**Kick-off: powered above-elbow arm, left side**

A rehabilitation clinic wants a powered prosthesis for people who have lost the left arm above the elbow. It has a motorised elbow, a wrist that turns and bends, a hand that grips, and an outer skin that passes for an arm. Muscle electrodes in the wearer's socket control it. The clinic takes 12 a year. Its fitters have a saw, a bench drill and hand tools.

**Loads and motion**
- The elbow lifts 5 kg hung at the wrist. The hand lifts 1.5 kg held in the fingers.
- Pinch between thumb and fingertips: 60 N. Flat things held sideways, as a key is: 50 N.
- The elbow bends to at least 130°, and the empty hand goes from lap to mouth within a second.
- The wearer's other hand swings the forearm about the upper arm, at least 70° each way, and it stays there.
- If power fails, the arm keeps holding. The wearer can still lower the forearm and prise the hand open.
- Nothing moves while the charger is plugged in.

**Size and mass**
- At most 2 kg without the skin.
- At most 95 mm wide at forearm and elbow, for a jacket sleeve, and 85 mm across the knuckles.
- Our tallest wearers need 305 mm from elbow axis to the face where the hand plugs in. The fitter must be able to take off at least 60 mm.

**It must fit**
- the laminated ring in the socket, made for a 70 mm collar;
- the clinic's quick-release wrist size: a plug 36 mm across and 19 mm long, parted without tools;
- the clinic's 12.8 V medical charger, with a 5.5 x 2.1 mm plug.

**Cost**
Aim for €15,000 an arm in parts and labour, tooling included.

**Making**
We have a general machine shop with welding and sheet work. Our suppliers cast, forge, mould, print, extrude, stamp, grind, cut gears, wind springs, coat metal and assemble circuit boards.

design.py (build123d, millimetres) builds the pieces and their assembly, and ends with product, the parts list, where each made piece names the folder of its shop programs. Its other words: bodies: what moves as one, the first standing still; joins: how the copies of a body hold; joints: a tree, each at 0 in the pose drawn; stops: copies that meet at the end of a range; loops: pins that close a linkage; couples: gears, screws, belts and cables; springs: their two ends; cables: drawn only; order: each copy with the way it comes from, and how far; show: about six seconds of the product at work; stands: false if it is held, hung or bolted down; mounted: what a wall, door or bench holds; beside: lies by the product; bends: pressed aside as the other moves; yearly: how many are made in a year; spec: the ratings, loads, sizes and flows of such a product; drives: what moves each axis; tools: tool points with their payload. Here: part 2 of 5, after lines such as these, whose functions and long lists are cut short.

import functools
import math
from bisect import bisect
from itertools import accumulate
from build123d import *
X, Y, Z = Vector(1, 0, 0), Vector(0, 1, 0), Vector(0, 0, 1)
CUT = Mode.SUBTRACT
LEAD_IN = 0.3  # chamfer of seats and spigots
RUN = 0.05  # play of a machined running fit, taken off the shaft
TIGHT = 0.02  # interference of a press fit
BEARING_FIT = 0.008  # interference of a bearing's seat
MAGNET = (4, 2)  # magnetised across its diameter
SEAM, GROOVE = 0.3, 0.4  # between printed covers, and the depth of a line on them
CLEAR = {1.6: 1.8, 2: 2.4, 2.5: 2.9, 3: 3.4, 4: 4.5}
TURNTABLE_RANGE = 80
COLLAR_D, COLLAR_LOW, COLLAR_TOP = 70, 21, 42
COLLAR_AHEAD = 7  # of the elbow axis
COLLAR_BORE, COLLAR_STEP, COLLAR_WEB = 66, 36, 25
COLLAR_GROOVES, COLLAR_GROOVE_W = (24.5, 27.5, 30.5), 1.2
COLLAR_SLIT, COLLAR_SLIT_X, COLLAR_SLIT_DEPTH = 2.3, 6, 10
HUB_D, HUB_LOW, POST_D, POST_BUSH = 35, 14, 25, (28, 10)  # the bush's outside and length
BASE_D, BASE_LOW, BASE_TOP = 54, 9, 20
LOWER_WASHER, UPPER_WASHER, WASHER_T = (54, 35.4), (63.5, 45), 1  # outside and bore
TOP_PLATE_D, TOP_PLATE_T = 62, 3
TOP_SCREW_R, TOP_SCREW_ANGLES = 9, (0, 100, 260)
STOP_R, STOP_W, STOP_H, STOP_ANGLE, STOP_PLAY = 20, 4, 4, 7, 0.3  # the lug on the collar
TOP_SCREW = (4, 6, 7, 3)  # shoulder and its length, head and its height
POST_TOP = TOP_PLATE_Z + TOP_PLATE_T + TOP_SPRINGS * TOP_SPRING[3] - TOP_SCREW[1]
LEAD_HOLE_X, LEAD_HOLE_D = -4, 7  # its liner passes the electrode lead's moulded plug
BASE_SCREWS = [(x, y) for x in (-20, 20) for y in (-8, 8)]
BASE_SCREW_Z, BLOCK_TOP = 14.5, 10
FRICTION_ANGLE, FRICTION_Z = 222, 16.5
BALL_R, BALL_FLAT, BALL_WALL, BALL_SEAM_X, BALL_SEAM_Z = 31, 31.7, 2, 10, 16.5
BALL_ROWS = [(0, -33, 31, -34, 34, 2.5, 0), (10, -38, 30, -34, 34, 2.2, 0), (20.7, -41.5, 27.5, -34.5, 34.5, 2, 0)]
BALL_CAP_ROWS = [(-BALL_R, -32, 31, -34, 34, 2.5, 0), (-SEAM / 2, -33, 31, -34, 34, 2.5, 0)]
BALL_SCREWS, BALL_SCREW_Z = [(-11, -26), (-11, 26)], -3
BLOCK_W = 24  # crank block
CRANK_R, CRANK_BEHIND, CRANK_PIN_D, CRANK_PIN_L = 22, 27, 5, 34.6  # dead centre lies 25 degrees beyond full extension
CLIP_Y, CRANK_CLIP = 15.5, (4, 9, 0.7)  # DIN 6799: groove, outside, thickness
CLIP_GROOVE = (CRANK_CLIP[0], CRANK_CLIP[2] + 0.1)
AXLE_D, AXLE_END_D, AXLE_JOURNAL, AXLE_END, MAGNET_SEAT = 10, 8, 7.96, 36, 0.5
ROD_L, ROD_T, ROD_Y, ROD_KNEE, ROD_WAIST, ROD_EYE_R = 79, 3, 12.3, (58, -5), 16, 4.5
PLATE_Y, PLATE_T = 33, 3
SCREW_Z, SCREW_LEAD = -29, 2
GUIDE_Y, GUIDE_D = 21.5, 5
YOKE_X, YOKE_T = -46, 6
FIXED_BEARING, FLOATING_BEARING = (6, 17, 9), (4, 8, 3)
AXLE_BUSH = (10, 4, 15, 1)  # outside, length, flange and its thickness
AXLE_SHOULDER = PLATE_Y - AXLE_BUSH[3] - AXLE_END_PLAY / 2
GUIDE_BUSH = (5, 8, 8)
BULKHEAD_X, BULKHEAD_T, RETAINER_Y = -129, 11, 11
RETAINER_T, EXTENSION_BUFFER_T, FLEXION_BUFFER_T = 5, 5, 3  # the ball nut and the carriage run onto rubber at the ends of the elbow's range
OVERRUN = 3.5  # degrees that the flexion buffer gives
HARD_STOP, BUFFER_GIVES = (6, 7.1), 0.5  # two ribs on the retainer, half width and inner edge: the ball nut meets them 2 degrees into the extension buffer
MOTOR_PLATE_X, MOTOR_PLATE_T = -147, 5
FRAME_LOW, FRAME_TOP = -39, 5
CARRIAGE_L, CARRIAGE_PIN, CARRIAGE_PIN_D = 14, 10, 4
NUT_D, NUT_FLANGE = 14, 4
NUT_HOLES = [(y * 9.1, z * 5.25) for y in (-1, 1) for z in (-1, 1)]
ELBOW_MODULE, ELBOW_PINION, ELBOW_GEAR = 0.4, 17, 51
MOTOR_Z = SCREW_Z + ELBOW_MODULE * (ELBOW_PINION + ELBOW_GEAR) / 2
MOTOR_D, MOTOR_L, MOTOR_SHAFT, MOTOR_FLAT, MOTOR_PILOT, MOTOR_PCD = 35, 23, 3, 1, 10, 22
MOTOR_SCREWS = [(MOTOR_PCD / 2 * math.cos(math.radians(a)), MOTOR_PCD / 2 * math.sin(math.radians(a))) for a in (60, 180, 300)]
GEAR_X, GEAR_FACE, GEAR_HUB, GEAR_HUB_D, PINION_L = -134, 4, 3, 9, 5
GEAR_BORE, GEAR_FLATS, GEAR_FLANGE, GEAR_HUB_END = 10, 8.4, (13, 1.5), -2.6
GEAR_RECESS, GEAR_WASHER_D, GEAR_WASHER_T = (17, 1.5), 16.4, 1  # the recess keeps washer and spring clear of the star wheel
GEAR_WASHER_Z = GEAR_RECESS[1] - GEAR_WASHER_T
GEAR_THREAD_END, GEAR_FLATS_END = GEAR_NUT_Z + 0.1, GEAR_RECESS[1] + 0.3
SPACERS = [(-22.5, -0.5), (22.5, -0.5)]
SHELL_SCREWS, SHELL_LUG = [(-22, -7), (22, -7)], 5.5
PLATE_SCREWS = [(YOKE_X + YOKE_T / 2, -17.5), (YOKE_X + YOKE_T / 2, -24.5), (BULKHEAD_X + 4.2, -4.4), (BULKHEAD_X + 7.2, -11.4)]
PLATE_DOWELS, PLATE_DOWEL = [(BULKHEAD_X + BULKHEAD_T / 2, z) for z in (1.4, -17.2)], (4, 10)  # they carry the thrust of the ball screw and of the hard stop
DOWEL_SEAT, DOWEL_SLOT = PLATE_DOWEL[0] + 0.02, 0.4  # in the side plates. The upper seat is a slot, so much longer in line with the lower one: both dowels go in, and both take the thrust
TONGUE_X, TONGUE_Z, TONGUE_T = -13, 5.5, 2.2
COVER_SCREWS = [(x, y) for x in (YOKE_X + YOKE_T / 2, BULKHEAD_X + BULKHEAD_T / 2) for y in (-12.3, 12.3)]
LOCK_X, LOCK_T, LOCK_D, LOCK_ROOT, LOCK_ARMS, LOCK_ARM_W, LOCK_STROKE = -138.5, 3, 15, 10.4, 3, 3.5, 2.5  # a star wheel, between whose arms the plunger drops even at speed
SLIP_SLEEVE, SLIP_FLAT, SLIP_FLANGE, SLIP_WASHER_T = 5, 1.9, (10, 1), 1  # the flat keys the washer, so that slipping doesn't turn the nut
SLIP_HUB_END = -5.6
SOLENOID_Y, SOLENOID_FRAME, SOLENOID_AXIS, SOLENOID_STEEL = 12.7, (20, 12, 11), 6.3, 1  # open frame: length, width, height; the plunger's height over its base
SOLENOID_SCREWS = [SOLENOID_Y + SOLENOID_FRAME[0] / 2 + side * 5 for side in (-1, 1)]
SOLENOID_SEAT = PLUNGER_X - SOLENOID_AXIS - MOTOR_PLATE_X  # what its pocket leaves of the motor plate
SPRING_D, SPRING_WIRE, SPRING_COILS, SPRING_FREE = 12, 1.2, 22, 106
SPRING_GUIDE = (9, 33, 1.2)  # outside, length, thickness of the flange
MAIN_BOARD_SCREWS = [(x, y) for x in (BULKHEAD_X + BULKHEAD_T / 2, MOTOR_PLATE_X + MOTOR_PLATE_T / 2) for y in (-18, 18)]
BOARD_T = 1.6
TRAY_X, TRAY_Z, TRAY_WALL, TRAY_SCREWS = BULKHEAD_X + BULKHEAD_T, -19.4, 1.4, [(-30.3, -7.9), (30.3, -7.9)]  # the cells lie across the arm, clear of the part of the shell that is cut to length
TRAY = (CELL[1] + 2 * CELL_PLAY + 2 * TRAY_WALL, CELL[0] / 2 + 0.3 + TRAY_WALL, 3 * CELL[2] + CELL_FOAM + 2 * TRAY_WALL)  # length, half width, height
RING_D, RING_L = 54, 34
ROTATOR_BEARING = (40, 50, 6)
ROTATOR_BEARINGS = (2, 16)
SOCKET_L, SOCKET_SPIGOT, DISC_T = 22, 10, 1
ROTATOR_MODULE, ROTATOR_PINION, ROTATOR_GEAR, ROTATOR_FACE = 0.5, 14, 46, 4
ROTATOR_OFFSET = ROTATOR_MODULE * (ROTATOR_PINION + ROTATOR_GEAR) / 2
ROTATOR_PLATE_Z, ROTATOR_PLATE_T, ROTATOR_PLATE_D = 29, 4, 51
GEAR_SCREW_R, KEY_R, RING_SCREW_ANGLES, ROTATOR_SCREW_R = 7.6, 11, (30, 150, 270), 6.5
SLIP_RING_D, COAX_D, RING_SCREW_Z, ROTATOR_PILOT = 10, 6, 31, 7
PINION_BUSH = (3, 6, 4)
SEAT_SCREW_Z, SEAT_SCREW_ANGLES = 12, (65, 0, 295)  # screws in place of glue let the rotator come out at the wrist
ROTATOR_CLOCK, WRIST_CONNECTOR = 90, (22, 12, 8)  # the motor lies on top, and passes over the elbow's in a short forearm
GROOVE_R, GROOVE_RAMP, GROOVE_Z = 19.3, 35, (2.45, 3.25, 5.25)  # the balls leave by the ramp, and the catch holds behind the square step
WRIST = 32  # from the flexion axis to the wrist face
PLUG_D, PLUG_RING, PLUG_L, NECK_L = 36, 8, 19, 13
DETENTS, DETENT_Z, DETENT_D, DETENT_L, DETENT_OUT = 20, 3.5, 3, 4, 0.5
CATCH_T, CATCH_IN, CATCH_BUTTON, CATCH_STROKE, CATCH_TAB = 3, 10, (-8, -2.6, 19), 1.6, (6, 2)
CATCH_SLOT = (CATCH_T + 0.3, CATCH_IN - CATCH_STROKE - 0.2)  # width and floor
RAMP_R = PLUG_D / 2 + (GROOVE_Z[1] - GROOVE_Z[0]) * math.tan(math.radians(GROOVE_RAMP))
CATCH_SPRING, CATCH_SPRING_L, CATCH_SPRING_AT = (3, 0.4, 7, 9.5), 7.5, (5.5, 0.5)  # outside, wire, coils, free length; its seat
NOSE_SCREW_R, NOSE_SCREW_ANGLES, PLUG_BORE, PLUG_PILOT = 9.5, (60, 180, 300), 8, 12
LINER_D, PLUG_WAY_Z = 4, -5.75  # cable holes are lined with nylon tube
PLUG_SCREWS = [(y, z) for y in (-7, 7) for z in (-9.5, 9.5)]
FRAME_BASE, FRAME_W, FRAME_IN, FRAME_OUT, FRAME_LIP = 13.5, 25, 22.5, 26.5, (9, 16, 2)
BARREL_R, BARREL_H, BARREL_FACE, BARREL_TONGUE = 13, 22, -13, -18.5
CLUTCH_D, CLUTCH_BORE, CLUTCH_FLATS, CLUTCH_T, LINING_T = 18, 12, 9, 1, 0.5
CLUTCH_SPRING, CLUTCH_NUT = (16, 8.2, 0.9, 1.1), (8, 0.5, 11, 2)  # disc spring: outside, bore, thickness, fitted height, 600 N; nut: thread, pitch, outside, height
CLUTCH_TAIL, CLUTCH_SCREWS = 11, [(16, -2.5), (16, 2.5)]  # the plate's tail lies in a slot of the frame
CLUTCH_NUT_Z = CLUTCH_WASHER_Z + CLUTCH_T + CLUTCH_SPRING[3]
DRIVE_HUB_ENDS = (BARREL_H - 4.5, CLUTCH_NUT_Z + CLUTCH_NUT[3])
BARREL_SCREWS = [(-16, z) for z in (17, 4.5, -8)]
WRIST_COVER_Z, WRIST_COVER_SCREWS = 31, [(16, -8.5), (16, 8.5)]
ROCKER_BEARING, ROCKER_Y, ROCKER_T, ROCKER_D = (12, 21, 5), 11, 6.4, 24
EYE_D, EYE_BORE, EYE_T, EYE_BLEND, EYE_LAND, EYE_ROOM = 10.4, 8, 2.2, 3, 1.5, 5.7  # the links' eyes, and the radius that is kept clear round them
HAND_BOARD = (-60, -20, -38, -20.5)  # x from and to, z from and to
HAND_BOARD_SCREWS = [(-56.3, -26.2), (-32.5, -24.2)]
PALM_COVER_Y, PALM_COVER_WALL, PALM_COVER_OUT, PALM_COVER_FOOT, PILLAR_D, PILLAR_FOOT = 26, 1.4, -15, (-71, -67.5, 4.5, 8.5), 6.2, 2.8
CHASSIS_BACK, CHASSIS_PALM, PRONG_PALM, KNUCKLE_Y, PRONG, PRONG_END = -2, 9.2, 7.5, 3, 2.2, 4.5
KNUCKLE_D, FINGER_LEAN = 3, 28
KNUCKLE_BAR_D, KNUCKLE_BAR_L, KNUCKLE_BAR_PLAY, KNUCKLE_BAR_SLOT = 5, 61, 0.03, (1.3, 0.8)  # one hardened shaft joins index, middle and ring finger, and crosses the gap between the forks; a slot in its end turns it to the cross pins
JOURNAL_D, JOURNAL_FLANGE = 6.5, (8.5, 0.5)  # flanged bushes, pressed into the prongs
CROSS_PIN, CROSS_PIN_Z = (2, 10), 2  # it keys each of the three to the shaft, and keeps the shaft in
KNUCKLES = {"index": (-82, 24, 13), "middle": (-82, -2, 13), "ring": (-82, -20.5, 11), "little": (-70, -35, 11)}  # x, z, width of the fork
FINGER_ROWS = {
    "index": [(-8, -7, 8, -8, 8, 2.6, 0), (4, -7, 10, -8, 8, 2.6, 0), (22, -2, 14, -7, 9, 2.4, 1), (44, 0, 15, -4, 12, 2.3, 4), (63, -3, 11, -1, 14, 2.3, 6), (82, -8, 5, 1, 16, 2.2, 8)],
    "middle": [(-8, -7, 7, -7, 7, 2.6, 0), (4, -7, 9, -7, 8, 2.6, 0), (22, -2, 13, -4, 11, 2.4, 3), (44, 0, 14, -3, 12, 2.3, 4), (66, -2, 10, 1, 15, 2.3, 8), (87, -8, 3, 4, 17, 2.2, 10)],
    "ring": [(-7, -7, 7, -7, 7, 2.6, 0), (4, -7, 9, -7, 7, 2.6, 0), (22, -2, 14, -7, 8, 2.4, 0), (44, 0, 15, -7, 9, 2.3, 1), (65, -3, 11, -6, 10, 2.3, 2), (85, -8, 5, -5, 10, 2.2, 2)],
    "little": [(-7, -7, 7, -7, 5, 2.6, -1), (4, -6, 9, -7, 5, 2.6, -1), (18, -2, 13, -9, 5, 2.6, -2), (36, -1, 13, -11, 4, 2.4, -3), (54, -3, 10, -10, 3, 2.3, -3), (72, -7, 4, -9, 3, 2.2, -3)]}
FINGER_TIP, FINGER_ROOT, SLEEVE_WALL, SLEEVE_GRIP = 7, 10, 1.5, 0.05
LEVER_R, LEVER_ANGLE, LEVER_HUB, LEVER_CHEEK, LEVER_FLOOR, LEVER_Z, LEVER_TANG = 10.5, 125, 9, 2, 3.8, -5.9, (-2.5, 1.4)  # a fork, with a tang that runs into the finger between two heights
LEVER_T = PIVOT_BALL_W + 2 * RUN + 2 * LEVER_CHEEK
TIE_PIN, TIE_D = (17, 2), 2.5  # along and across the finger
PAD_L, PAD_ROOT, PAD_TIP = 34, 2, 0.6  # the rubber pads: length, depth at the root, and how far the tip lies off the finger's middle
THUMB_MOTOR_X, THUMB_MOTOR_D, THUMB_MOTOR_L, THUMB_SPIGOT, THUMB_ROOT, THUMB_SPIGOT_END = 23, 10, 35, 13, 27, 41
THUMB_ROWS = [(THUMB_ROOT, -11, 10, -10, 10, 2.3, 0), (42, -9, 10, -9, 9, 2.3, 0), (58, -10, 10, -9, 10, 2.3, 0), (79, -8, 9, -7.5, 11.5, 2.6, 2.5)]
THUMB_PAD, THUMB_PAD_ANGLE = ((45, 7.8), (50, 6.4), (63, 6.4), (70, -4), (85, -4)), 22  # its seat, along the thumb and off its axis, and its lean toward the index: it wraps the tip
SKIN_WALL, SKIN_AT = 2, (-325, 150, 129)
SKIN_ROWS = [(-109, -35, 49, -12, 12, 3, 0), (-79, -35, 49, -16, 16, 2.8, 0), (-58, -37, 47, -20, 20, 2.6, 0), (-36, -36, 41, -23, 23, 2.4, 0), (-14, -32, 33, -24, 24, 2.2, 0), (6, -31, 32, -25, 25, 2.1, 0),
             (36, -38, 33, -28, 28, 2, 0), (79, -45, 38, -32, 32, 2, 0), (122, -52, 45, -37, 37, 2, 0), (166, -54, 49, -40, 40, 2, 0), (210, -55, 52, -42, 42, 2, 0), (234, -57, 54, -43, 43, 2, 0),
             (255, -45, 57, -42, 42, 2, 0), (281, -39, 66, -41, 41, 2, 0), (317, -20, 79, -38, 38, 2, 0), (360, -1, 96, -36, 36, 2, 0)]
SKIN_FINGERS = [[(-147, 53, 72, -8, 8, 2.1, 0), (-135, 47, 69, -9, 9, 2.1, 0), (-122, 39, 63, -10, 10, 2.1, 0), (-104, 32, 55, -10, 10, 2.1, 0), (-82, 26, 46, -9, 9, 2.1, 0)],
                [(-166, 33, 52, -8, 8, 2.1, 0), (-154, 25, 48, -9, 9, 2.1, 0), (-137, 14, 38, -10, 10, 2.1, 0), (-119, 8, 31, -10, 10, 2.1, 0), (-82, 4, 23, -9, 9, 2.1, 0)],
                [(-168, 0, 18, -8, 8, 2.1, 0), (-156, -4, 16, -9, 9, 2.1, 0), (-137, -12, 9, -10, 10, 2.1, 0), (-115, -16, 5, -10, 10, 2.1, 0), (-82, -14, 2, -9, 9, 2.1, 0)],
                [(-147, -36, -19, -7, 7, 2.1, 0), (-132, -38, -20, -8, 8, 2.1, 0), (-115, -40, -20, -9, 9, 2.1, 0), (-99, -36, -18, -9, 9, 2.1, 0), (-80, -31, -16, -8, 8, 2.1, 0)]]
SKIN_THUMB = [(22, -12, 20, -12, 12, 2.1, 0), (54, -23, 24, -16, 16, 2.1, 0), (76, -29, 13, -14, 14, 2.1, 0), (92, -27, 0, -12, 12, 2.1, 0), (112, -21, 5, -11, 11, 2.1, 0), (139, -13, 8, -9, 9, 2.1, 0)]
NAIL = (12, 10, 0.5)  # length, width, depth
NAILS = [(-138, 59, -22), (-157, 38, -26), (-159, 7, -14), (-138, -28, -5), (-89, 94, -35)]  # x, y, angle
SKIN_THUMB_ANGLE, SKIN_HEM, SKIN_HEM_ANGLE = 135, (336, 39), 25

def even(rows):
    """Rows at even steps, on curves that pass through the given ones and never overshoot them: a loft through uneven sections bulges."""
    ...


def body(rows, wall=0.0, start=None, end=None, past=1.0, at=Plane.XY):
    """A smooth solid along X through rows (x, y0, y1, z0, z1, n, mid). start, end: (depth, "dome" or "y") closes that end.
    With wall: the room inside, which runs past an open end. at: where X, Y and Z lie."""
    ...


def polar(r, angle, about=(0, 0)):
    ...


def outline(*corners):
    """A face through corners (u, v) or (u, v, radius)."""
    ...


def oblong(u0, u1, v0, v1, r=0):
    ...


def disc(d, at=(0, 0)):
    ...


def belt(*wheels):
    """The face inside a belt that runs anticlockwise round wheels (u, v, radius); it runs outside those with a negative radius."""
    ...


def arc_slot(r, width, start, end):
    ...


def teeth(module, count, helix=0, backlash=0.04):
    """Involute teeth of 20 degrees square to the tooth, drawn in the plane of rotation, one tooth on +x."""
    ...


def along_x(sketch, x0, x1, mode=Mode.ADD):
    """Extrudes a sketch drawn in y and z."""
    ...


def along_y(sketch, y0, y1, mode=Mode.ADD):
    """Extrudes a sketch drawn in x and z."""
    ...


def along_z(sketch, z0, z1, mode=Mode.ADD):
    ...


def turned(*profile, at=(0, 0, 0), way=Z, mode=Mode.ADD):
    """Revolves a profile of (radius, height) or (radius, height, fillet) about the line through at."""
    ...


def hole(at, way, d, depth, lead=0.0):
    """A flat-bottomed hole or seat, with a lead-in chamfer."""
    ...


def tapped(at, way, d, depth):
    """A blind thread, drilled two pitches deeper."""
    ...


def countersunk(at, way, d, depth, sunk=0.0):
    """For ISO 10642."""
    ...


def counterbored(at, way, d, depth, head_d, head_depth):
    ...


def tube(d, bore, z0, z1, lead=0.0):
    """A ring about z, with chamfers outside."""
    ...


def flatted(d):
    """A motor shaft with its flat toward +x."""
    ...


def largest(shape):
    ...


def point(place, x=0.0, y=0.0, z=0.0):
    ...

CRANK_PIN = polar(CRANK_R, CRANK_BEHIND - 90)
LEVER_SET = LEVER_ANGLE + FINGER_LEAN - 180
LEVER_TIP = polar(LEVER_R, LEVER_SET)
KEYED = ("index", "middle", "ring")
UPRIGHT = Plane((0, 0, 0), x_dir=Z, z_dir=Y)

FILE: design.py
def ball_openings():
    for side in (-1, 1):
        along_y(oblong(-50, 50, -50, 50), side * BALL_FLAT, side * 40, CUT)
    hole((0, -40, 0), Y, AXLE_D + 0.1, 80)
    slot = outline((0, 0), polar(60, 128 - OVERRUN), (-60, -60), polar(60, CRANK_BEHIND - 72))
    along_y(slot & oblong(-60, 60, -60, 18), -CRANK_PIN_L / 2 - 0.6, -ROD_Y + 0.8, CUT)  # for the push rods and, on one side, the leads
    along_y(slot & oblong(-60, 60, -60, 18), ROD_Y - 0.8, 22, CUT)


def ball_half(rows, **ends):
    """The shell of half the ball, with side walls and screw bosses."""
    with BuildPart() as room:
        add(body(rows, BALL_WALL, at=UPRIGHT, **ends))
        for side in (-1, 1):
            along_y(oblong(-50, 50, -50, 50), side * (BALL_FLAT - BALL_WALL), side * 40, CUT)
        for x, y in BALL_SCREWS:
            along_z(oblong(x - 3.8, x + 3.8, math.copysign(22.3, y), math.copysign(40, y)), -40, 8, CUT)
    add(body(rows, at=UPRIGHT, **ends))
    add(room.part, mode=CUT)


def make_elbow_housing():
    with BuildPart() as rim:
        add(body(BALL_ROWS, BALL_WALL / 2, at=UPRIGHT))
        along_z(disc(90) - disc(BASE_D + SEAM, (-COLLAR_AHEAD, 0)), BASE_TOP - 1.5, BASE_TOP, Mode.INTERSECT)
    with BuildPart() as seam:
        along_z(disc(90), BALL_SEAM_Z - SEAM, BALL_SEAM_Z + SEAM)
        along_z(oblong(BALL_SEAM_X - SEAM, BALL_SEAM_X + SEAM, -40, 40), BALL_SEAM_Z, COLLAR_LOW)
        add(body(BALL_ROWS, GROOVE, at=UPRIGHT), mode=CUT)
        for side in (-1, 1):  # it runs on across the flats
            along_y(oblong(-40, 40, BALL_SEAM_Z - SEAM, BALL_SEAM_Z + SEAM), side * (BALL_FLAT - GROOVE), side * 40)
    with BuildPart() as housing:
        ball_half(BALL_ROWS)
        add(rim.part)
        add(seam.part, mode=CUT)
        ball_openings()
        for x, y in BALL_SCREWS:
            hole((x, y, 0), Z, 2.3, 8)
        for angle, z, d in ((FRICTION_ANGLE, FRICTION_Z, 5), (FRICTION_ANGLE - 22, FRICTION_Z - 2, 4), (60, 5.5, 3)):  # friction screw, spare socket, release cord
            hole((*polar(45, angle, (-COLLAR_AHEAD, 0)), z), (*polar(-1, angle), 0), d, 18)
    return housing.part


def make_elbow_ball_cap():
    with BuildPart() as cap:
        ball_half(BALL_CAP_ROWS, start=(BALL_R - 2, "dome"))
        ball_openings()
        for x, y in BALL_SCREWS:
            counterbored((x, y, -BALL_R), Z, 3, BALL_R, 6, BALL_R + BALL_SCREW_Z)
    return cap.part


# Fingers and thumb

@functools.cache
def finger_body(name, grow=0.0):
    rows = [(r[0], r[1] - grow, r[2] + grow, r[3] - grow, r[4] + grow, *r[5:]) for r in FINGER_ROWS[name]]
    rows[0], rows[-1] = (rows[0][0] - grow, *rows[0][1:]), (rows[-1][0] + grow, *rows[-1][1:])
    return body(rows, start=(FINGER_TIP + grow, "dome"), end=(FINGER_TIP + grow, "dome"))


def finger_root(name):
    """Flats between the prongs of the fork, and the knuckle's bore."""
    half = KNUCKLES[name][2] / 2 - 0.25 - JOURNAL_FLANGE[1] * (name in KEYED)
    for side in (-1, 1):
        along_y(outline((-20, side * half), (FINGER_ROOT, side * half), (FINGER_ROOT + 8, side * (half + 6)), (-20, side * (half + 6))), -20, 20, CUT)
    along_z(disc((KNUCKLE_BAR_D if name in KEYED else KNUCKLE_D) + 0.2), -12, 12, CUT)
    if name in KEYED:  # for the cross pin
        hole((*polar(-12, LEVER_SET + 90), CROSS_PIN_Z), (*polar(1, LEVER_SET + 90), 0), CROSS_PIN[0] + RUN, 12.2 - LEVER_HUB / 2 + CROSS_PIN[1])


def pad_room(name, deeper=0.0):
    """All that lies on the palm's side of the flat on which a finger's pad is glued."""
    rows = FINGER_ROWS[name]
    root, tip = rows[-1][0] - PAD_L, rows[-1][0] + 1
    flat = [(root, min(even(rows), key=lambda row: abs(row[0] - root))[1] + PAD_ROOT + deeper), (tip, (rows[-1][1] + rows[-1][2]) / 2 - PAD_TIP + deeper)]
    return Solid.extrude(Pos(0, 0, -25) * outline(*flat, (tip + 5, flat[1][1]), (tip + 5, -20), (root - 12, -20), (root - 12, flat[0][1] - 12)), Z * 50)


def finger_pad(name):
    with BuildPart() as pad:
        add(finger_body(name))
        add(pad_room(name), mode=Mode.INTERSECT)
    return pad.part


def make_index_pad():
    return finger_pad("index")


def make_ring_pad():
    return finger_pad("ring")


def make_little_pad():
    return finger_pad("little")


def lever_cheek(gap=0.0):
    return belt((0, 0, LEVER_HUB / 2 + gap), (LEVER_R, 0, 2.8 + gap))


def lever_tie():
    return tuple(point(Rot(0, 0, -LEVER_SET), *TIE_PIN))[:2]


def lever_tang(gap=0.0):
    return belt((0, 0, LEVER_HUB / 2 + gap), (LEVER_R, 0, 2.8 + gap), (10.3, 4.65, gap - 1.7), (*lever_tie(), 3 + gap), (4.5, 7.2, 3 + gap))


def driven_finger(name):
    rows = FINGER_ROWS[name]
    core = body([(26, *rows[2][1:]), *rows[3:]], 2.2, start=(6, "dome"), end=(FINGER_TIP, "dome"))
    with BuildPart() as finger:
        add(finger_body(name))
        finger_root(name)
        if name == "index":
            add(pad_room(name), mode=CUT)
        add(core - pad_room(name, 1.5) if name == "index" else core, mode=CUT)  # hollow core
        along_y(oblong(34, 46, rows[3][6] - 2.2, rows[3][6] + 2.2, 2), -10, 6, CUT)  # window
        seat, behind = Rot(0, 0, LEVER_SET), -LEVER_HUB / 2 - 0.15
        along_z(seat * lever_tang(0.15) + outline((behind, -20), (TIE_PIN[0] + 3.15, -20), (TIE_PIN[0] + 3.15, TIE_PIN[1]), (behind, 0)), LEVER_TANG[0] - 0.1, LEVER_TANG[1] + 0.1, CUT)  # slot for the lever
        along_z(seat * lever_cheek(0.15) + oblong(behind, LEVER_TIP[0] + 3.2, -20, 0), -12, LEVER_Z + LEVER_T + 0.1, CUT)
        along_z(disc(EYE_D + 2, LEVER_TIP) + outline(LEVER_TIP, (-14, -5), (-14, -20), (24, -20)), -12, LEVER_TANG[0], CUT)  # room for the link
        along_z(disc(EYE_D + 2, LEVER_TIP), 0, LEVER_Z + LEVER_T - 1, CUT)
        hole((*TIE_PIN, -12), Z, TIE_D + RUN, 19)
    return finger.part


def make_index_finger():
    return driven_finger("index")


def make_middle_finger():
    return driven_finger("middle")


def make_ring_finger():
    with BuildPart() as finger:
        add(finger_body("ring"))
        finger_root("ring")
        add(pad_room("ring"), mode=CUT)
        hole((*TIE_PIN, 12), -Z, TIE_D + 0.3, 11.5)  # for the middle finger's tie pin
        hole((*TIE_PIN, -12), Z, TIE_D + RUN, 11)
    return finger.part


def tie_in_little_finger(flexion):
    """Where the ring finger's tie pin lies, seen from the little finger's knuckle."""
    shift = polar(KNUCKLES["little"][0] - KNUCKLES["ring"][0], FINGER_LEAN)
    return polar(math.hypot(*TIE_PIN), math.degrees(math.atan2(TIE_PIN[1], TIE_PIN[0])) - flexion, shift)


def make_little_finger():
    far, near = tie_in_little_finger(0), math.hypot(*tie_in_little_finger(92))
    with BuildPart() as finger:
        add(finger_body("little"))
        finger_root("little")
        add(pad_room("little"), mode=CUT)
        slot = math.degrees(math.atan2(far[1], far[0]))
        along_z(belt((*polar(near, slot), TIE_D / 2 + 0.15), (*polar(1, slot, far), TIE_D / 2 + 0.15)), 0, 12, CUT)  # for the ring finger's tie pin
    return finger.part


def sleeve_opening():
    """What the sleeve leaves bare: the finger's root, but for a tongue along its back."""
    half = KNUCKLES["middle"][2] / 2 - 0.5
    with BuildPart() as opening:
        along_z(outline((-20, -20), (23, -20), (23, 4, 2), (12, 6.5), (-20, 3.5)), -20, 20)
        along_y(oblong(-20, 40, -20, 20) - outline((-3, -half, 5), (9, -half), (17, -20), (41, -20), (41, 20), (22, 20), (9, half), (-3, half, 5)), -20, 20)
    return opening.part


def make_finger_sleeve():
    with BuildPart() as sleeve:
        add(finger_body("middle", SLEEVE_WALL))
        add(finger_body("middle", -SLEEVE_GRIP), mode=CUT)
        add(sleeve_opening(), mode=CUT)
    return sleeve.part


@functools.cache
def thumb_body():
    return body(THUMB_ROWS, end=(9, "dome"))


def thumb_pad_room():
    (root, deep), tip = THUMB_PAD[0], THUMB_PAD[-1][0]
    side = Plane.XZ.offset(-25) * outline(*THUMB_PAD, (tip, deep + 12), (root - 12, deep + 12))
    return Solid.extrude(side, Y * -50).rotate(Axis.X, THUMB_PAD_ANGLE)


def make_thumb_shell():
    with BuildPart() as shell:
        add(thumb_body())
        fillet(shell.faces().sort_by(Axis.X)[0].edges(), 1)
        add(thumb_pad_room(), mode=CUT)
        hole((THUMB_ROOT, 0, 0), X, THUMB_SPIGOT + 0.2, THUMB_SPIGOT_END + 1 - THUMB_ROOT, 0.4)
        hole((THUMB_ROOT, 0, 0), X, THUMB_MOTOR_D + 0.6, THUMB_MOTOR_X + THUMB_MOTOR_L + 3 - THUMB_ROOT)
        along_x(oblong(3, 8.7, -1.5, 1.5), THUMB_ROOT, THUMB_MOTOR_X + THUMB_MOTOR_L + 1, CUT)  # way for the leads of motor and encoder
    return shell.part


def make_thumb_pad():
    with BuildPart() as pad:
        add(thumb_body())
        add(thumb_pad_room(), mode=Mode.INTERSECT)
    return pad.part


def palm_cover_body(wall):
    """The outside of the palm cover or, with a wall, the room inside it, which is open toward the thumb."""
    wrist, low, top = BARREL_TONGUE + 1.2 - wall, HAND_BOARD[2] - 0.3 - PALM_COVER_WALL + wall, PALM_COVER_Y - wall
    front, short = PALM_COVER_FOOT[0] + wall, HAND_BOARD[0] - 0.3 - PALM_COVER_WALL + wall
    with BuildPart() as lid:
        along_y(outline((wrist, low, 2.5 - wall), (wrist, 40), (front, 40), (front, -19 + wall / 2, 6 - wall), (short, -28 + wall / 2, 3 + wall), (short, low, 2.5 - wall)), PRONG_PALM - wall, top)
        along_z(outline((wrist, 0), (wrist, top, 7 - wall), (front, top, 7 - wall), (front, 0)), -50, 50, Mode.INTERSECT)
        along_x(outline((0, low), (top, low, 6 - wall), (top, 50), (0, 50)), -90, 0, Mode.INTERSECT)
    return lid.part


def make_palm_cover():
    """Keeps what is held off the links and the board"""
    seat = CHASSIS_PALM + BOARD_T
    with BuildPart() as cover:
        add(palm_cover_body(0))
        add(palm_cover_body(PALM_COVER_WALL), mode=CUT)
        along_y(oblong(-100, 0, HAND_BOARD[2] - 0.3, 50) - oblong(-100, HAND_BOARD[0] - 0.3, -50, 50), 0, CHASSIS_PALM + SEAM, CUT)
        along_x(oblong(0, BARREL_R + 0.2, -BARREL_H - SEAM, 50), BARREL_TONGUE - 2, 0, CUT)  # it rests on the barrel's tongue
        along_x(oblong(0, ROCKER_Y + ROCKER_BEARING[2] + 0.6, BARREL_SCREWS[2][1], BARREL_SCREWS[1][1]), BARREL_TONGUE - 2, 0, CUT)  # for the rocker
        for x, z in BARREL_SCREWS:
            along_y(disc(6, (x, z)), 0, PALM_COVER_Y, CUT)
        along_x(oblong(0, PALM_COVER_Y - 3.5, HAND_BOARD[2] + 0.5, -BARREL_H - SEAM, 2), HAND_BOARD[1], 0, CUT)  # for the leads
        along_y(outline(by_cradle(-30, PALM_COVER_OUT), by_cradle(60, PALM_COVER_OUT), by_cradle(60, 30), by_cradle(-30, 30)), 0, 40, CUT)  # for the thumb
        for low, high in ((-15, PALM_COVER_FOOT[2] - 1), (PALM_COVER_FOOT[3], 30)):  # for the links
            along_x(oblong(0, PALM_COVER_Y - 5, low, high, 2), -90, HAND_BOARD[0] - 2.5, CUT)
        along_y(oblong(*PALM_COVER_FOOT), PRONG_PALM, PALM_COVER_Y - 4)  # stands on the chassis
        for x, z in HAND_BOARD_SCREWS:
            along_y(disc(PILLAR_D, (x, z)), seat, PALM_COVER_Y - 1)
            counterbored((x, PALM_COVER_Y, z), -Y, 2, PALM_COVER_Y - seat, 4.2, PALM_COVER_Y - seat - PILLAR_FOOT)
    return cover.part


def wrist_cover(side):
    """Covers an arm of the wrist frame and runs down to the plug's neck."""
    half, front, rear = FRAME_W / 2, -FRAME_W / 2, WRIST - 2.3
    along_z(belt((0, 0, half), (rear - 3, -half + 3, 3), (rear - 3, half - 3, 3)), side * 18.5, side * WRIST_COVER_Z)
    along_y(outline((front, side * FRAME_OUT), (front, side * WRIST_COVER_Z, 3), (rear - 9, side * WRIST_COVER_Z, 3), (rear, side * 23, 2), (rear, side * 18.5), (WRIST - NECK_L + SEAM, side * 18.5), (WRIST - NECK_L + SEAM, side * FRAME_OUT)),
            -half, half, Mode.INTERSECT)
    for x, y in WRIST_COVER_SCREWS:
        counterbored((x, y, side * WRIST_COVER_Z), -Z * side, 2, 5, 4.4, 2.5)


def make_upper_wrist_cover():
    with BuildPart() as cover:
        wrist_cover(1)
        hole((0, 0, FRAME_OUT), Z, CLUTCH_D + 0.8, CLUTCH_NUT_Z + SEAM - FRAME_OUT)  # room for the clutch
        hole((0, 0, FRAME_OUT), Z, CLUTCH_NUT[2] + 0.8, DRIVE_HUB_ENDS[1] + 0.25 - FRAME_OUT)
        for x, y in CLUTCH_SCREWS:
            hole((x, y, FRAME_OUT), Z, 5.2, 0.8)
    return cover.part


def make_lower_wrist_cover():
    with BuildPart() as cover:
        wrist_cover(-1)
        along_y(outline((-14, -FRAME_OUT), (-14, -29.6), (20, -29.6, 4), (27.5, -22, 3), (27.5, -18), (19, -18), (19, -FRAME_OUT)), -3, 3, CUT)  # cable way
        along_z(belt((0, 0, 3), (*polar(20, 60), 3), (*polar(20, 115), 3), (*polar(20, 170), 3), (*polar(20, 225), 3)), -29.6, -FRAME_OUT, CUT)  # the cables swing here with the palm
    return cover.part


# Skin

def skin_digits(wall):
    fingers = [body(rows, wall, start=(9, "dome"), past=2) for rows in SKIN_FINGERS]
    return [*fingers, body(SKIN_THUMB, wall, end=(11, "dome"), past=2, at=Plane.XY.rotated((0, 0, SKIN_THUMB_ANGLE)))]

@functools.cache
def skin_body(wall=0.0):
    """The outside of the skin or, with a wall, the room inside it."""
    digits = skin_digits(wall)
    if not wall:
        nails = [Solid.extrude(Pos(x, y, 2) * Rot(0, 0, angle) * oblong(-NAIL[0] / 2, NAIL[0] / 2, -NAIL[1] / 2, NAIL[1] / 2, 4), Z * 12) for x, y, angle in NAILS]
        digits = [digit - (nail - bed) for digit, nail, bed in zip(digits, nails, skin_digits(NAIL[2]))]
    whole = body(SKIN_ROWS, wall, start=(14, "y"))
    for digit in digits:
        whole = whole.fuse(digit)
    return whole


def skin_hem():
    return Plane((*SKIN_HEM, 0), z_dir=(*polar(1, SKIN_HEM_ANGLE), 0))


def make_skin():
    with BuildPart() as skin:
        add(skin_body())
        add(skin_body(SKIN_WALL), mode=CUT)
        split(bisect_by=skin_hem(), keep=Keep.BOTTOM)
    return largest(skin.part)


# Turntable

def make_collar():
    r, low, seat = COLLAR_D / 2, COLLAR_BORE / 2 - 1, POST_BUSH[0] / 2
    with BuildPart() as collar:
        turned((seat, HUB_LOW + LEAD_IN), (seat + LEAD_IN, HUB_LOW), (HUB_D / 2 - LEAD_IN, HUB_LOW), (HUB_D / 2, HUB_LOW + LEAD_IN), (HUB_D / 2, COLLAR_LOW), (r - 0.5, COLLAR_LOW), (r, COLLAR_LOW + 0.5),
               (r, COLLAR_TOP - 0.5), (r - 0.5, COLLAR_TOP), (COLLAR_BORE / 2, COLLAR_TOP), (COLLAR_BORE / 2, COLLAR_STEP), (low, COLLAR_STEP), (low, COLLAR_WEB), (seat, COLLAR_WEB))
        for z in COLLAR_GROOVES:
            along_z(disc(COLLAR_D + 2) - disc(COLLAR_D - 2), z - COLLAR_GROOVE_W / 2, z + COLLAR_GROOVE_W / 2, CUT)
        along_z(oblong(COLLAR_SLIT_X, COLLAR_SLIT_X + COLLAR_SLIT, low - 3, r + 2), COLLAR_TOP - COLLAR_SLIT_DEPTH, COLLAR_TOP, CUT)
        along_z(arc_slot(STOP_R, STOP_W, -STOP_ANGLE, STOP_ANGLE), COLLAR_WEB, COLLAR_WEB + STOP_H)
    return collar.part


def make_turntable_base():
    top = POST_TOP
    with BuildPart() as base:
        turned((0, BASE_LOW), (BASE_D / 2, BASE_LOW), (BASE_D / 2, BASE_TOP), (HUB_D / 2 + 0.5, BASE_TOP), (HUB_D / 2 + 0.5, HUB_LOW - 0.3), ((POST_D - RUN) / 2, HUB_LOW - 0.3),
               ((POST_D - RUN) / 2, top - LEAD_IN), ((POST_D - RUN) / 2 - LEAD_IN, top), (0, top))
        along_z(oblong(-BASE_D, BASE_D, -BLOCK_W / 2 - 0.05, BLOCK_W / 2 + 0.05), BASE_LOW, BLOCK_TOP, CUT)  # locates the crank block
        hole((LEAD_HOLE_X, 0, top), -Z, LEAD_HOLE_D, top)
        for side in (-1, 1):  # room for the push rods at full flexion
            along_z(oblong(-BASE_D, -12, side * (ROD_Y - 0.8), side * (ROD_Y + ROD_T + 1), 2.2), BASE_LOW, BLOCK_TOP + 2.5, CUT)
        for x, y in BASE_SCREWS:
            counterbored((x, y, BASE_TOP), -Z, 3, BASE_TOP, 6, BASE_TOP - BASE_SCREW_Z)
        for angle in TOP_SCREW_ANGLES:
            tapped((*polar(TOP_SCREW_R, angle), top), -Z, 3, 8)
        hole((*polar(BASE_D / 2, FRICTION_ANGLE), FRICTION_Z), (*polar(-1, FRICTION_ANGLE), 0), 4, 10)
    return base.part


def make_top_plate():
    end = TURNTABLE_RANGE + STOP_ANGLE - math.degrees(STOP_PLAY / STOP_R)
    with BuildPart() as plate:
        Cylinder(TOP_PLATE_D / 2, TOP_PLATE_T, align=(Align.CENTER, Align.CENTER, Align.MIN))
        along_z(arc_slot(STOP_R, STOP_W + 2 * STOP_PLAY, -end, end), 0, TOP_PLATE_T, CUT)  # its ends are the turntable's stops
        hole((LEAD_HOLE_X, 0, 0), Z, LEAD_HOLE_D + 0.3, TOP_PLATE_T)
        for angle in TOP_SCREW_ANGLES:
            hole((*polar(TOP_SCREW_R, angle), 0), Z, TOP_SCREW[0] + 0.1, TOP_PLATE_T)  # it floats on the screws' shoulders
    return plate.part


def ring(d, bore, length, lead=0.0):
    with BuildPart() as piece:
        tube(d, bore, 0, length, lead)
    return piece.part


def make_lower_friction_washer():
    return ring(*LOWER_WASHER, WASHER_T)


def make_upper_friction_washer():
    return ring(*UPPER_WASHER, WASHER_T)


# Elbow

def make_crank_block():
    lead = LEAD_HOLE_X - COLLAR_AHEAD
    with BuildPart() as block:
        along_y(belt((-30.3, BLOCK_TOP, 0), (-28.3, 2.5, 2), (-13.5, -4.6, -5), (*CRANK_PIN, 5.5), (17.5, -4, -4), (14.5, 2.3, 2), (16.5, BLOCK_TOP, 0)), -BLOCK_W / 2, BLOCK_W / 2)
        along_y(oblong(lead - 3.2, lead + 3.2, 3.5, BLOCK_TOP + 5, 3.15), -BLOCK_W, BLOCK_W, CUT)  # way for the electrode lead
        hole((0, -BLOCK_W / 2, 0), Y, AXLE_D, BLOCK_W, LEAD_IN)
        hole((CRANK_PIN[0], -BLOCK_W / 2, CRANK_PIN[1]), Y, CRANK_PIN_D - TIGHT, BLOCK_W, LEAD_IN)
        for x, y in BASE_SCREWS:
            tapped((x - COLLAR_AHEAD, y, BLOCK_TOP), -Z, 3, 6.3)
    return block.part


def make_elbow_axle():
    end, seat, r, shoulder = AXLE_END, AXLE_JOURNAL / 2, AXLE_D / 2, AXLE_SHOULDER
    half = [(seat - LEAD_IN, end), (seat, end - LEAD_IN), (seat, shoulder), (r - 0.1, shoulder), (r - 0.1, BLOCK_W / 2 + 1), (r + TIGHT / 2, BLOCK_W / 2)]
    with BuildPart() as axle:
        turned((0, end), *half, *[(u, -v) for u, v in half[::-1]], (0, -end))
        hole((0, 0, end), -Z, MAGNET[0] + 0.1, MAGNET_SEAT)  # centres the angle sensor's magnet
    return axle.part


def make_crank_pin():
    r, end, (groove, width) = CRANK_PIN_D / 2, CRANK_PIN_L / 2, CLIP_GROOVE
    half = [(r - LEAD_IN, end), (r, end - LEAD_IN), (r, CLIP_Y + width), (groove / 2, CLIP_Y + width), (groove / 2, CLIP_Y), (r, CLIP_Y)]
    with BuildPart() as piece:
        turned((0, end), *half, *[(u, -v) for u, v in half[::-1]], (0, -end))
    return piece.part


def make_push_rod():
    with BuildPart() as rod:
        along_z(belt((0, 0, ROD_EYE_R), (ROD_KNEE[0], ROD_KNEE[1], 4), (ROD_L, 0, 5.5), (ROD_KNEE[0] - 2, ROD_KNEE[1] + 24.5, -20), (ROD_WAIST, 19.8, -20)), 0, ROD_T)  # hollowed to clear the axle and the ball's rim
        hole((0, 0, 0), Z, CARRIAGE_PIN_D + RUN, ROD_T)
        hole((ROD_L, 0, 0), Z, CRANK_PIN_D + RUN, ROD_T)
    return rod.part


def side_plate_outline():
    return belt((0, 0, 13), (-14, 6, 3.5), (-28.2, -1.3, -3.7), (-52, -3, 6), (BULKHEAD_X + 3, 2.3, 3), (BULKHEAD_X + 3, -18, 3), (-60, -29, -8), (YOKE_X, -25.5, 3.5), (YOKE_X + YOKE_T, -25.5, 3.5)) \
        - oblong(-112, -88, -15, -2, 4) - oblong(-82, -56, -15, -3, 4)


def dowel_slot():
    (x, z), r = PLATE_DOWELS[0], DOWEL_SEAT / 2
    return belt((x, z - DOWEL_SLOT / 2, r), (x, z + DOWEL_SLOT / 2, r))


def side_plate(side):
    """Its inner face lies on y = 0."""
    with BuildPart() as plate:
        along_y(side_plate_outline(), 0, side * PLATE_T)
        along_y(dowel_slot(), 0, side * PLATE_T, CUT)
        mouth = plate.faces().sort_by(Axis((0, 0, 0), Y * side))[0].inner_wires().sort_by(Axis.X)[0]
        chamfer(mouth.edges(), LEAD_IN)
        hole((PLATE_DOWELS[1][0], 0, PLATE_DOWELS[1][1]), Y * side, DOWEL_SEAT, PLATE_T, LEAD_IN)
        hole((0, 0, 0), Y * side, AXLE_BUSH[0], PLATE_T, LEAD_IN)
        for x, z in PLATE_SCREWS:
            countersunk((x, side * PLATE_T, z), -Y * side, 3, PLATE_T)
        for z in (-TONGUE_Z, TONGUE_Z):
            hole((TONGUE_X, 0, z), Y * side, 2.5, PLATE_T)
    return plate.part


def make_inner_side_plate():
    return side_plate(1)


def make_outer_side_plate():
    return side_plate(-1)


def both_sides(*half):
    """An outline from its corners on the side of +u, listed from the bottom up."""
    return outline(*half, *[(-c[0], *c[1:]) for c in half[::-1]])


def frame_threads(x0, length):
    """Threads for the side plates and the lower cover."""
    for x, z in PLATE_SCREWS:
        for side in (-1, 1):
            if x0 < x < x0 + length:
                tapped((x - x0, side * PLATE_Y, z), -Y * side, 3, 5.8)
    for x, y in COVER_SCREWS:
        if x0 < x < x0 + length:
            tapped((length / 2, y, FRAME_LOW), Z, 2.5, 4)


def make_yoke():
    with BuildPart() as yoke:
        along_x(both_sides((18, FRAME_LOW, 8), (PLATE_Y, -30, 3), (PLATE_Y, -13.5), (24.5, -13.5, 1), (24.5, -24.5, 2.1), (17, -24.5, 1), (17, -33.2, 2.1), (10.6, -33.2, 2.1), (10.6, -26, 2), (4, -23.8, 4)), 0, YOKE_T)
        along_x(oblong(-14, 14, SCREW_Z + 3, SCREW_Z + 10), FLOATING_BEARING[2] + 0.6, YOKE_T, CUT)  # room for the collar while the buffer gives
        hole((0, 0, SCREW_Z), X, FLOATING_BEARING[1] + 0.01, YOKE_T, LEAD_IN)  # the outer ring slides here
        for side in (-1, 1):
            hole((0, side * GUIDE_Y, SCREW_Z), X, GUIDE_D - TIGHT, YOKE_T, LEAD_IN)
        frame_threads(YOKE_X, YOKE_T)
    return yoke.part


def make_bulkhead():
    with BuildPart() as bulkhead:
        along_x(both_sides((16, FRAME_LOW, 4), (26.5, -34.6, 6), (PLATE_Y, -22, 3), (PLATE_Y, FRAME_TOP, 1)) - oblong(-13, 13, -16, 1, 4), 0, BULKHEAD_T)
        hole((BULKHEAD_T, 0, SCREW_Z), -X, FIXED_BEARING[1] - BEARING_FIT, FIXED_BEARING[2], LEAD_IN)
        hole((0, 0, SCREW_Z), X, FIXED_BEARING[1] - 3, BULKHEAD_T)
        for side in (-1, 1):
            along_x(belt((side * GUIDE_Y, SCREW_Z, SPRING_D / 2 + 0.4), (side * (GUIDE_Y + 10), SCREW_Z - 8, SPRING_D / 2 + 0.4)), 0, BULKHEAD_T, CUT)  # bays for the springs
            tapped((BULKHEAD_T, side * RETAINER_Y, SCREW_Z), -X, 3, 6.3)
            for x, z in PLATE_DOWELS:
                hole((x - BULKHEAD_X, side * PLATE_Y, z), -Y * side, PLATE_DOWEL[0] - TIGHT, PLATE_DOWEL[1] - PLATE_T + 0.8, LEAD_IN)
        for y, z in TRAY_SCREWS:
            tapped((BULKHEAD_T, y, z), -X, 2.5, 6.3)
        for y, z in SPACERS:
            hole((0, y, z), X, 3, BULKHEAD_T)
        for _, y in MAIN_BOARD_SCREWS[:2]:
            tapped((BULKHEAD_T / 2, y, FRAME_TOP), -Z, 2.5, 5.5)
        frame_threads(BULKHEAD_X, BULKHEAD_T)
    return bulkhead.part


def make_bearing_retainer():
    (half, inner), edge = HARD_STOP, 9.3
    with BuildPart() as retainer:
        along_z(oblong(-15, 15, -edge, edge, 3), 0, RETAINER_T)
        hole((0, 0, 0), Z, 10.2, RETAINER_T)
        for side in (-1, 1):
            along_z(oblong(-half, half, side * inner, side * edge), RETAINER_T, RETAINER_T + EXTENSION_BUFFER_T - BUFFER_GIVES)
            countersunk((side * RETAINER_Y, 0, RETAINER_T), -Z, 3, RETAINER_T)
    return retainer.part


def make_extension_buffer():
    """It fits between the ribs of the hard stop and the heads of the ball nut's screws."""
    return ring(13.4, 9, EXTENSION_BUFFER_T)


def make_flexion_buffer():
    with BuildPart() as buffer:
        along_z(oblong(-10.5, 10.5, -9, 3, 1.5) - belt((0, 0, 4.5), (0, 5, 4.5)), 0, FLEXION_BUFFER_T)
    return buffer.part


def make_spring_guide():
    d, length, flange = SPRING_GUIDE
    with BuildPart() as guide:
        turned((GUIDE_D / 2 + 0.1, 0), (SPRING_D / 2, 0), (SPRING_D / 2, flange), (d / 2, flange), (d / 2, length - 0.8), (d / 2 - 0.8, length), (GUIDE_D / 2 + 0.1, length))
    return guide.part


def solenoid_pocket():
    half = SOLENOID_FRAME[1] / 2 + 0.1
    return oblong(SOLENOID_Y - 2.2, SOLENOID_Y + SOLENOID_FRAME[0] + 2.2, MOTOR_Z - half, MOTOR_Z + half, 2.1)


def make_motor_plate():
    with BuildPart() as plate:
        along_x(belt((GUIDE_Y, SCREW_Z, 3.9), (SOLENOID_SCREWS[1], MOTOR_Z, 3.5), (25, FRAME_TOP - 2, 2), (-25, FRAME_TOP - 2, 2), (-GUIDE_Y, SCREW_Z, 3.9)), 0, MOTOR_PLATE_T)
        along_x(solenoid_pocket(), SOLENOID_SEAT, MOTOR_PLATE_T, CUT)
        hole((0, 0, MOTOR_Z), X, MOTOR_PILOT, MOTOR_PLATE_T, LEAD_IN)
        for y, z in [*((y, z + MOTOR_Z) for y, z in MOTOR_SCREWS), *SPACERS]:
            hole((0, y, z), X, CLEAR[3], MOTOR_PLATE_T)
        for y, z in SHELL_SCREWS:
            hole((0, y, z), X, 3, MOTOR_PLATE_T)
        for y in SOLENOID_SCREWS:
            countersunk((0, y, MOTOR_Z), X, 2, MOTOR_PLATE_T)
        for side in (-1, 1):
            hole((0, side * GUIDE_Y, SCREW_Z), X, GUIDE_D + 0.02, MOTOR_PLATE_T)
        for _, y in MAIN_BOARD_SCREWS[2:]:
            tapped((MOTOR_PLATE_T / 2, y, FRAME_TOP), -Z, 2.5, 5.5)
    return plate.part


def make_carriage():
    with BuildPart() as carriage:
        along_x(belt((GUIDE_Y, 0, SPRING_D / 2), (9, 5, 4), (-9, 5, 4), (-GUIDE_Y, 0, SPRING_D / 2), (-9, -5, 4), (9, -5, 4)), 0, CARRIAGE_L)
        for side in (-1, 1):
            along_x(oblong(side * (GUIDE_Y - GUIDE_BUSH[1] / 2 - 0.1), side * 30, -10, 10), GUIDE_BUSH[2], CARRIAGE_L, CUT)
            along_x(oblong(side * (ROD_Y - 0.15), side * (ROD_Y + ROD_T + 0.15), -10, 10), CARRIAGE_PIN - ROD_EYE_R - 0.3, CARRIAGE_L, CUT)
            hole((0, side * GUIDE_Y, 0), X, GUIDE_BUSH[1], GUIDE_BUSH[2], LEAD_IN)
        hole((0, 0, 0), X, NUT_D + 0.02, CARRIAGE_L, LEAD_IN)  # for the ball nut
        hole((CARRIAGE_PIN, -20, 0), Y, CARRIAGE_PIN_D - TIGHT, 40)
        for y, z in NUT_HOLES:
            tapped((0, y, z), X, 3, 7)
    return carriage.part


def spur(module, count, face, bore):
    """bore: its diameter, or the section of a shaft with a flat."""
    with BuildPart() as gear:
        along_z(teeth(module, count), 0, face)
        along_z(bore if isinstance(bore, (Face, Sketch)) else disc(bore), 0, face, CUT)
    return gear.part


def make_screw_gear():
    with BuildPart() as gear:
        add(spur(ELBOW_MODULE, ELBOW_GEAR, GEAR_FACE, GEAR_BORE))
        hole((0, 0, 0), Z, *GEAR_RECESS)
    return gear.part


def make_gear_hub():
    """It is pressed onto the ball screw, and the screw's nut clamps it against the bearing."""
    bore, stud, journal, flange, nose = (FIXED_BEARING[0] - TIGHT) / 2, CLUTCH_NUT[0] / 2, (GEAR_BORE - RUN) / 2, GEAR_FLANGE[0] / 2, GEAR_HUB_D / 2
    step, back, top = GEAR_WASHER_Z + 0.25, GEAR_FACE + GEAR_FLANGE[1], GEAR_FACE + GEAR_HUB
    with BuildPart() as hub:
        turned((bore, GEAR_HUB_END), (stud - 0.2, GEAR_HUB_END), (stud, GEAR_HUB_END + 0.2), (stud, step), (journal - LEAD_IN, step), (journal, step + LEAD_IN), (journal, GEAR_FACE), (flange, GEAR_FACE), (flange, back),
               (nose, back), (nose, top), (bore, top))
        for side in (-1, 1):
            along_z(oblong(side * GEAR_FLATS / 2, side * GEAR_BORE, -GEAR_BORE, GEAR_BORE), step, GEAR_FLATS_END, CUT)
    return hub.part


def make_gear_washer():
    """The hub's flats key it, so that slipping doesn't turn the nut."""
    half = GEAR_FLATS / 2 + 0.1
    with BuildPart() as washer:
        along_z(disc(GEAR_WASHER_D) - (disc(GEAR_BORE + 0.2) & oblong(-half, half, -GEAR_BORE, GEAR_BORE)), 0, GEAR_WASHER_T)
    return washer.part


def make_motor_pinion():
    return spur(ELBOW_MODULE, ELBOW_PINION, PINION_L, flatted(MOTOR_SHAFT))


def make_lock_wheel():
    with BuildPart() as wheel:
        along_z(disc(LOCK_ROOT), 0, LOCK_T)
        for k in range(LOCK_ARMS):
            along_z(Rot(0, 0, (k + 0.5) * 360 / LOCK_ARMS) * oblong(0, LOCK_D, -LOCK_ARM_W / 2, LOCK_ARM_W / 2) & disc(LOCK_D), 0, LOCK_T)
        hole((0, 0, 0), Z, SLIP_SLEEVE + RUN, LOCK_T)
    return wheel.part


def make_lock_hub():
    """The star wheel lies from z = 0 to its flange, and the thread runs from the other end."""
    top = LOCK_T + SLIP_FLANGE[1]
    with BuildPart() as hub:
        tube(SLIP_SLEEVE, 0, SLIP_HUB_END, top, LEAD_IN)
        along_z(disc(SLIP_FLANGE[0]), LOCK_T, top)
        along_z(oblong(SLIP_FLAT, SLIP_SLEEVE, -SLIP_SLEEVE, SLIP_SLEEVE), SLIP_HUB_END, 0.4, CUT)
        along_z(flatted(MOTOR_SHAFT), SLIP_HUB_END, top, CUT)
    return hub.part


def make_lock_collar():
    """The keyed washer between the star wheel and its springs."""
    with BuildPart() as collar:
        along_z(disc(SLIP_FLANGE[0] + 0.2) - (disc(SLIP_SLEEVE + 0.2) & oblong(-SLIP_SLEEVE, SLIP_FLAT + 0.1, -SLIP_SLEEVE, SLIP_SLEEVE)), 0, SLIP_WASHER_T)
    return collar.part


def make_cell_tray():
    """Open toward the outer side plate."""
    length, half, height = TRAY
    with BuildPart() as tray:
        along_y(oblong(0, length, 0, height, TRAY_WALL), -half, half)
        along_y(oblong(TRAY_WALL, length - TRAY_WALL, TRAY_WALL, height - TRAY_WALL), -half, half - TRAY_WALL, CUT)
        for y, z in TRAY_SCREWS:
            along_x(oblong(math.copysign(half - TRAY_WALL, y), math.copysign(PLATE_Y - SEAM, y), z - TRAY_Z - 4, z - TRAY_Z + 4), 0, TRAY_WALL)
            hole((0, y, z - TRAY_Z), X, CLEAR[2.5], TRAY_WALL)
    return tray.part


# Rotator

def make_wrist_ring():
    r, seat, (front, rear) = RING_D / 2, (ROTATOR_BEARING[1] - TIGHT) / 2, ROTATOR_BEARINGS
    with BuildPart() as wrist:
        turned((seat + LEAD_IN, 0), (r, 0), (r, RING_L - LEAD_IN), (r - LEAD_IN, RING_L), (ROTATOR_PLATE_D / 2, RING_L), (ROTATOR_PLATE_D / 2, ROTATOR_PLATE_Z), (seat, ROTATOR_PLATE_Z), (seat, rear),
               (seat - 1.2, rear), (seat - 1.2, front + ROTATOR_BEARING[2]), (seat, front + ROTATOR_BEARING[2]), (seat, LEAD_IN))
        for angle in RING_SCREW_ANGLES:
            countersunk((*polar(r + 0.2, angle + ROTATOR_CLOCK), RING_SCREW_Z), (*polar(-1, angle + ROTATOR_CLOCK), 0), 2, 3, 0.3)
        for angle in SEAT_SCREW_ANGLES:
            hole((*polar(r, angle), SEAT_SCREW_Z), (*polar(-1, angle), 0), 2.5, 4)
    return wrist.part


def make_wrist_socket():
    r, bore, end = (ROTATOR_BEARING[0] + BEARING_FIT) / 2, PLUG_D / 2, SOCKET_L + DISC_T + ROTATOR_FACE
    low, step, high = GROOVE_Z
    with BuildPart() as socket:
        turned((bore + 0.8, 0), (r + 1.5, 0), (r + 1.5, ROTATOR_BEARINGS[0]), (r, ROTATOR_BEARINGS[0]), (r, SOCKET_L - LEAD_IN), (r - LEAD_IN, SOCKET_L), ((SOCKET_SPIGOT - TIGHT) / 2, SOCKET_L), ((SOCKET_SPIGOT - TIGHT) / 2, end - LEAD_IN),
               (SOCKET_SPIGOT / 2 - LEAD_IN, end), (COAX_D / 2, end), (COAX_D / 2, PLUG_L), (bore, PLUG_L), (bore, 0.8))
        turned((bore, low), (RAMP_R, step), (GROOVE_R, step), (GROOVE_R, high), (bore, high), mode=CUT)
        for angle in NOSE_SCREW_ANGLES:
            countersunk((*polar(GEAR_SCREW_R, angle), PLUG_L), Z, 2, SOCKET_L - PLUG_L)
        hole((KEY_R, 0, PLUG_L), Z, 3 - TIGHT, SOCKET_L - PLUG_L)
    return socket.part


def make_lock_disc():
    with BuildPart() as plate:
        tube(ROTATOR_BEARING[0] + 3, SOCKET_SPIGOT + 0.2, 0, DISC_T)
        with Locations(*[polar(GEAR_SCREW_R, angle) for angle in NOSE_SCREW_ANGLES]):
            Hole(CLEAR[2] / 2)
    return plate.part


def make_socket_gear():
    with BuildPart() as gear:
        add(spur(ROTATOR_MODULE, ROTATOR_GEAR, ROTATOR_FACE, SOCKET_SPIGOT))
        with Locations(*[polar(GEAR_SCREW_R, angle) for angle in NOSE_SCREW_ANGLES]):
            Hole(2 / 2)
    return gear.part


def make_rotator_pinion():
    return spur(ROTATOR_MODULE, ROTATOR_PINION, ROTATOR_FACE, flatted(MOTOR_SHAFT))


def make_rotator_plate():
    with BuildPart() as plate:
        along_z(disc(ROTATOR_PLATE_D - RUN), 0, ROTATOR_PLATE_T)
        hole((0, 0, ROTATOR_PLATE_T), -Z, SLIP_RING_D, ROTATOR_PLATE_T, LEAD_IN)
        hole((ROTATOR_OFFSET, 0, ROTATOR_PLATE_T), -Z, ROTATOR_PILOT, 1.2, LEAD_IN)
        hole((ROTATOR_OFFSET, 0, 0), Z, PINION_BUSH[1], ROTATOR_PLATE_T)
        for side in (-1, 1):
            hole((ROTATOR_OFFSET, side * ROTATOR_SCREW_R, 0), Z, CLEAR[2], ROTATOR_PLATE_T)
        for angle in (95, 265):
            hole((*polar(15, angle), 0), Z, 12, ROTATOR_PLATE_T)
        for angle in RING_SCREW_ANGLES:
            tapped((*polar(ROTATOR_PLATE_D / 2, angle), RING_SCREW_Z - ROTATOR_PLATE_Z), (*polar(-1, angle), 0), 2, 4.2)
    return plate.part


# Wrist

def make_wrist_plug():
    r, pilot = (PLUG_D - RUN) / 2, (PLUG_PILOT - RUN) / 2
    with BuildPart() as plug:  # 36 mm quick-release wrist plug
        turned((0, -NECK_L - 2), (pilot - LEAD_IN, -NECK_L - 2), (pilot, -NECK_L - 2 + LEAD_IN), (pilot, -NECK_L), (17, -NECK_L), (17, -9.5), (14.5, -9.5), (14.5, -8), (16, -8), (16, -3.5), (14.5, -3.5), (14.5, -2),
               (r + 1.2, -2), (r + 1.2, 0), (r, 0), (r, PLUG_RING - LEAD_IN), (r - LEAD_IN, PLUG_RING), (0, PLUG_RING))
        hole((0, 0, PLUG_RING), -Z, PLUG_BORE, PLUG_RING + NECK_L + 2)
        hole((0, -20, PLUG_WAY_Z), Y, LINER_D, 20)  # way for the hand's cable
        along_x(belt((0, CATCH_BUTTON[0], CATCH_SLOT[0] / 2), (0, PLUG_L, CATCH_SLOT[0] / 2)), CATCH_SLOT[1], PLUG_D, CUT)  # slot for the catch
        hole((CATCH_SPRING_AT[0], 0, CATCH_SPRING_AT[1]), X, CATCH_SPRING[0] + 0.2, CATCH_IN)
        for k in range(1, DETENTS):
            hole((*polar(PLUG_D / 2, 360 * k / DETENTS), DETENT_Z), (*polar(-1, 360 * k / DETENTS), 0), DETENT_D, DETENT_L + 0.7)  # the plungers are pressed in flush, and the reamer runs out below them
        for x, y in PLUG_SCREWS:
            tapped((x, y, -NECK_L), Z, 3, 7.5)
        for angle in NOSE_SCREW_ANGLES:
            tapped((*polar(NOSE_SCREW_R, angle), PLUG_RING), -Z, 2.5, 5)
    return plug.part


def make_catch():
    """Its barb stands in the socket's groove until the button at the neck is pressed"""
    (low, high, button), (seat, z), flank, barb = CATCH_BUTTON, CATCH_SPRING_AT, PLUG_D / 2 - 0.2, GROOVE_R - 0.1
    hook, tab = GROOVE_Z[1] + 0.1, KEY_R + math.sqrt(CATCH_TAB[0] ** 2 - CATCH_T ** 2) / 2
    with BuildPart() as catch:
        along_y(outline((CATCH_IN, low), (button, low, 1), (button, high, 1), (flank, high), (flank, hook), (barb, hook), (barb, hook + 0.5), (flank, hook + 0.5 + barb - flank), (flank, PLUG_RING - 0.1), (tab, PLUG_RING - 0.1),
                        (tab, PLUG_RING + CATCH_TAB[1] - 0.4), (CATCH_IN, PLUG_RING + CATCH_TAB[1] - 0.4)), -CATCH_T / 2, CATCH_T / 2)
        along_y(oblong(seat, seat + CATCH_SPRING_L, z - CATCH_SPRING[0] / 2 - 0.2, z + CATCH_SPRING[0] / 2 + 0.2), -CATCH_T, CATCH_T, CUT)
    return catch.part
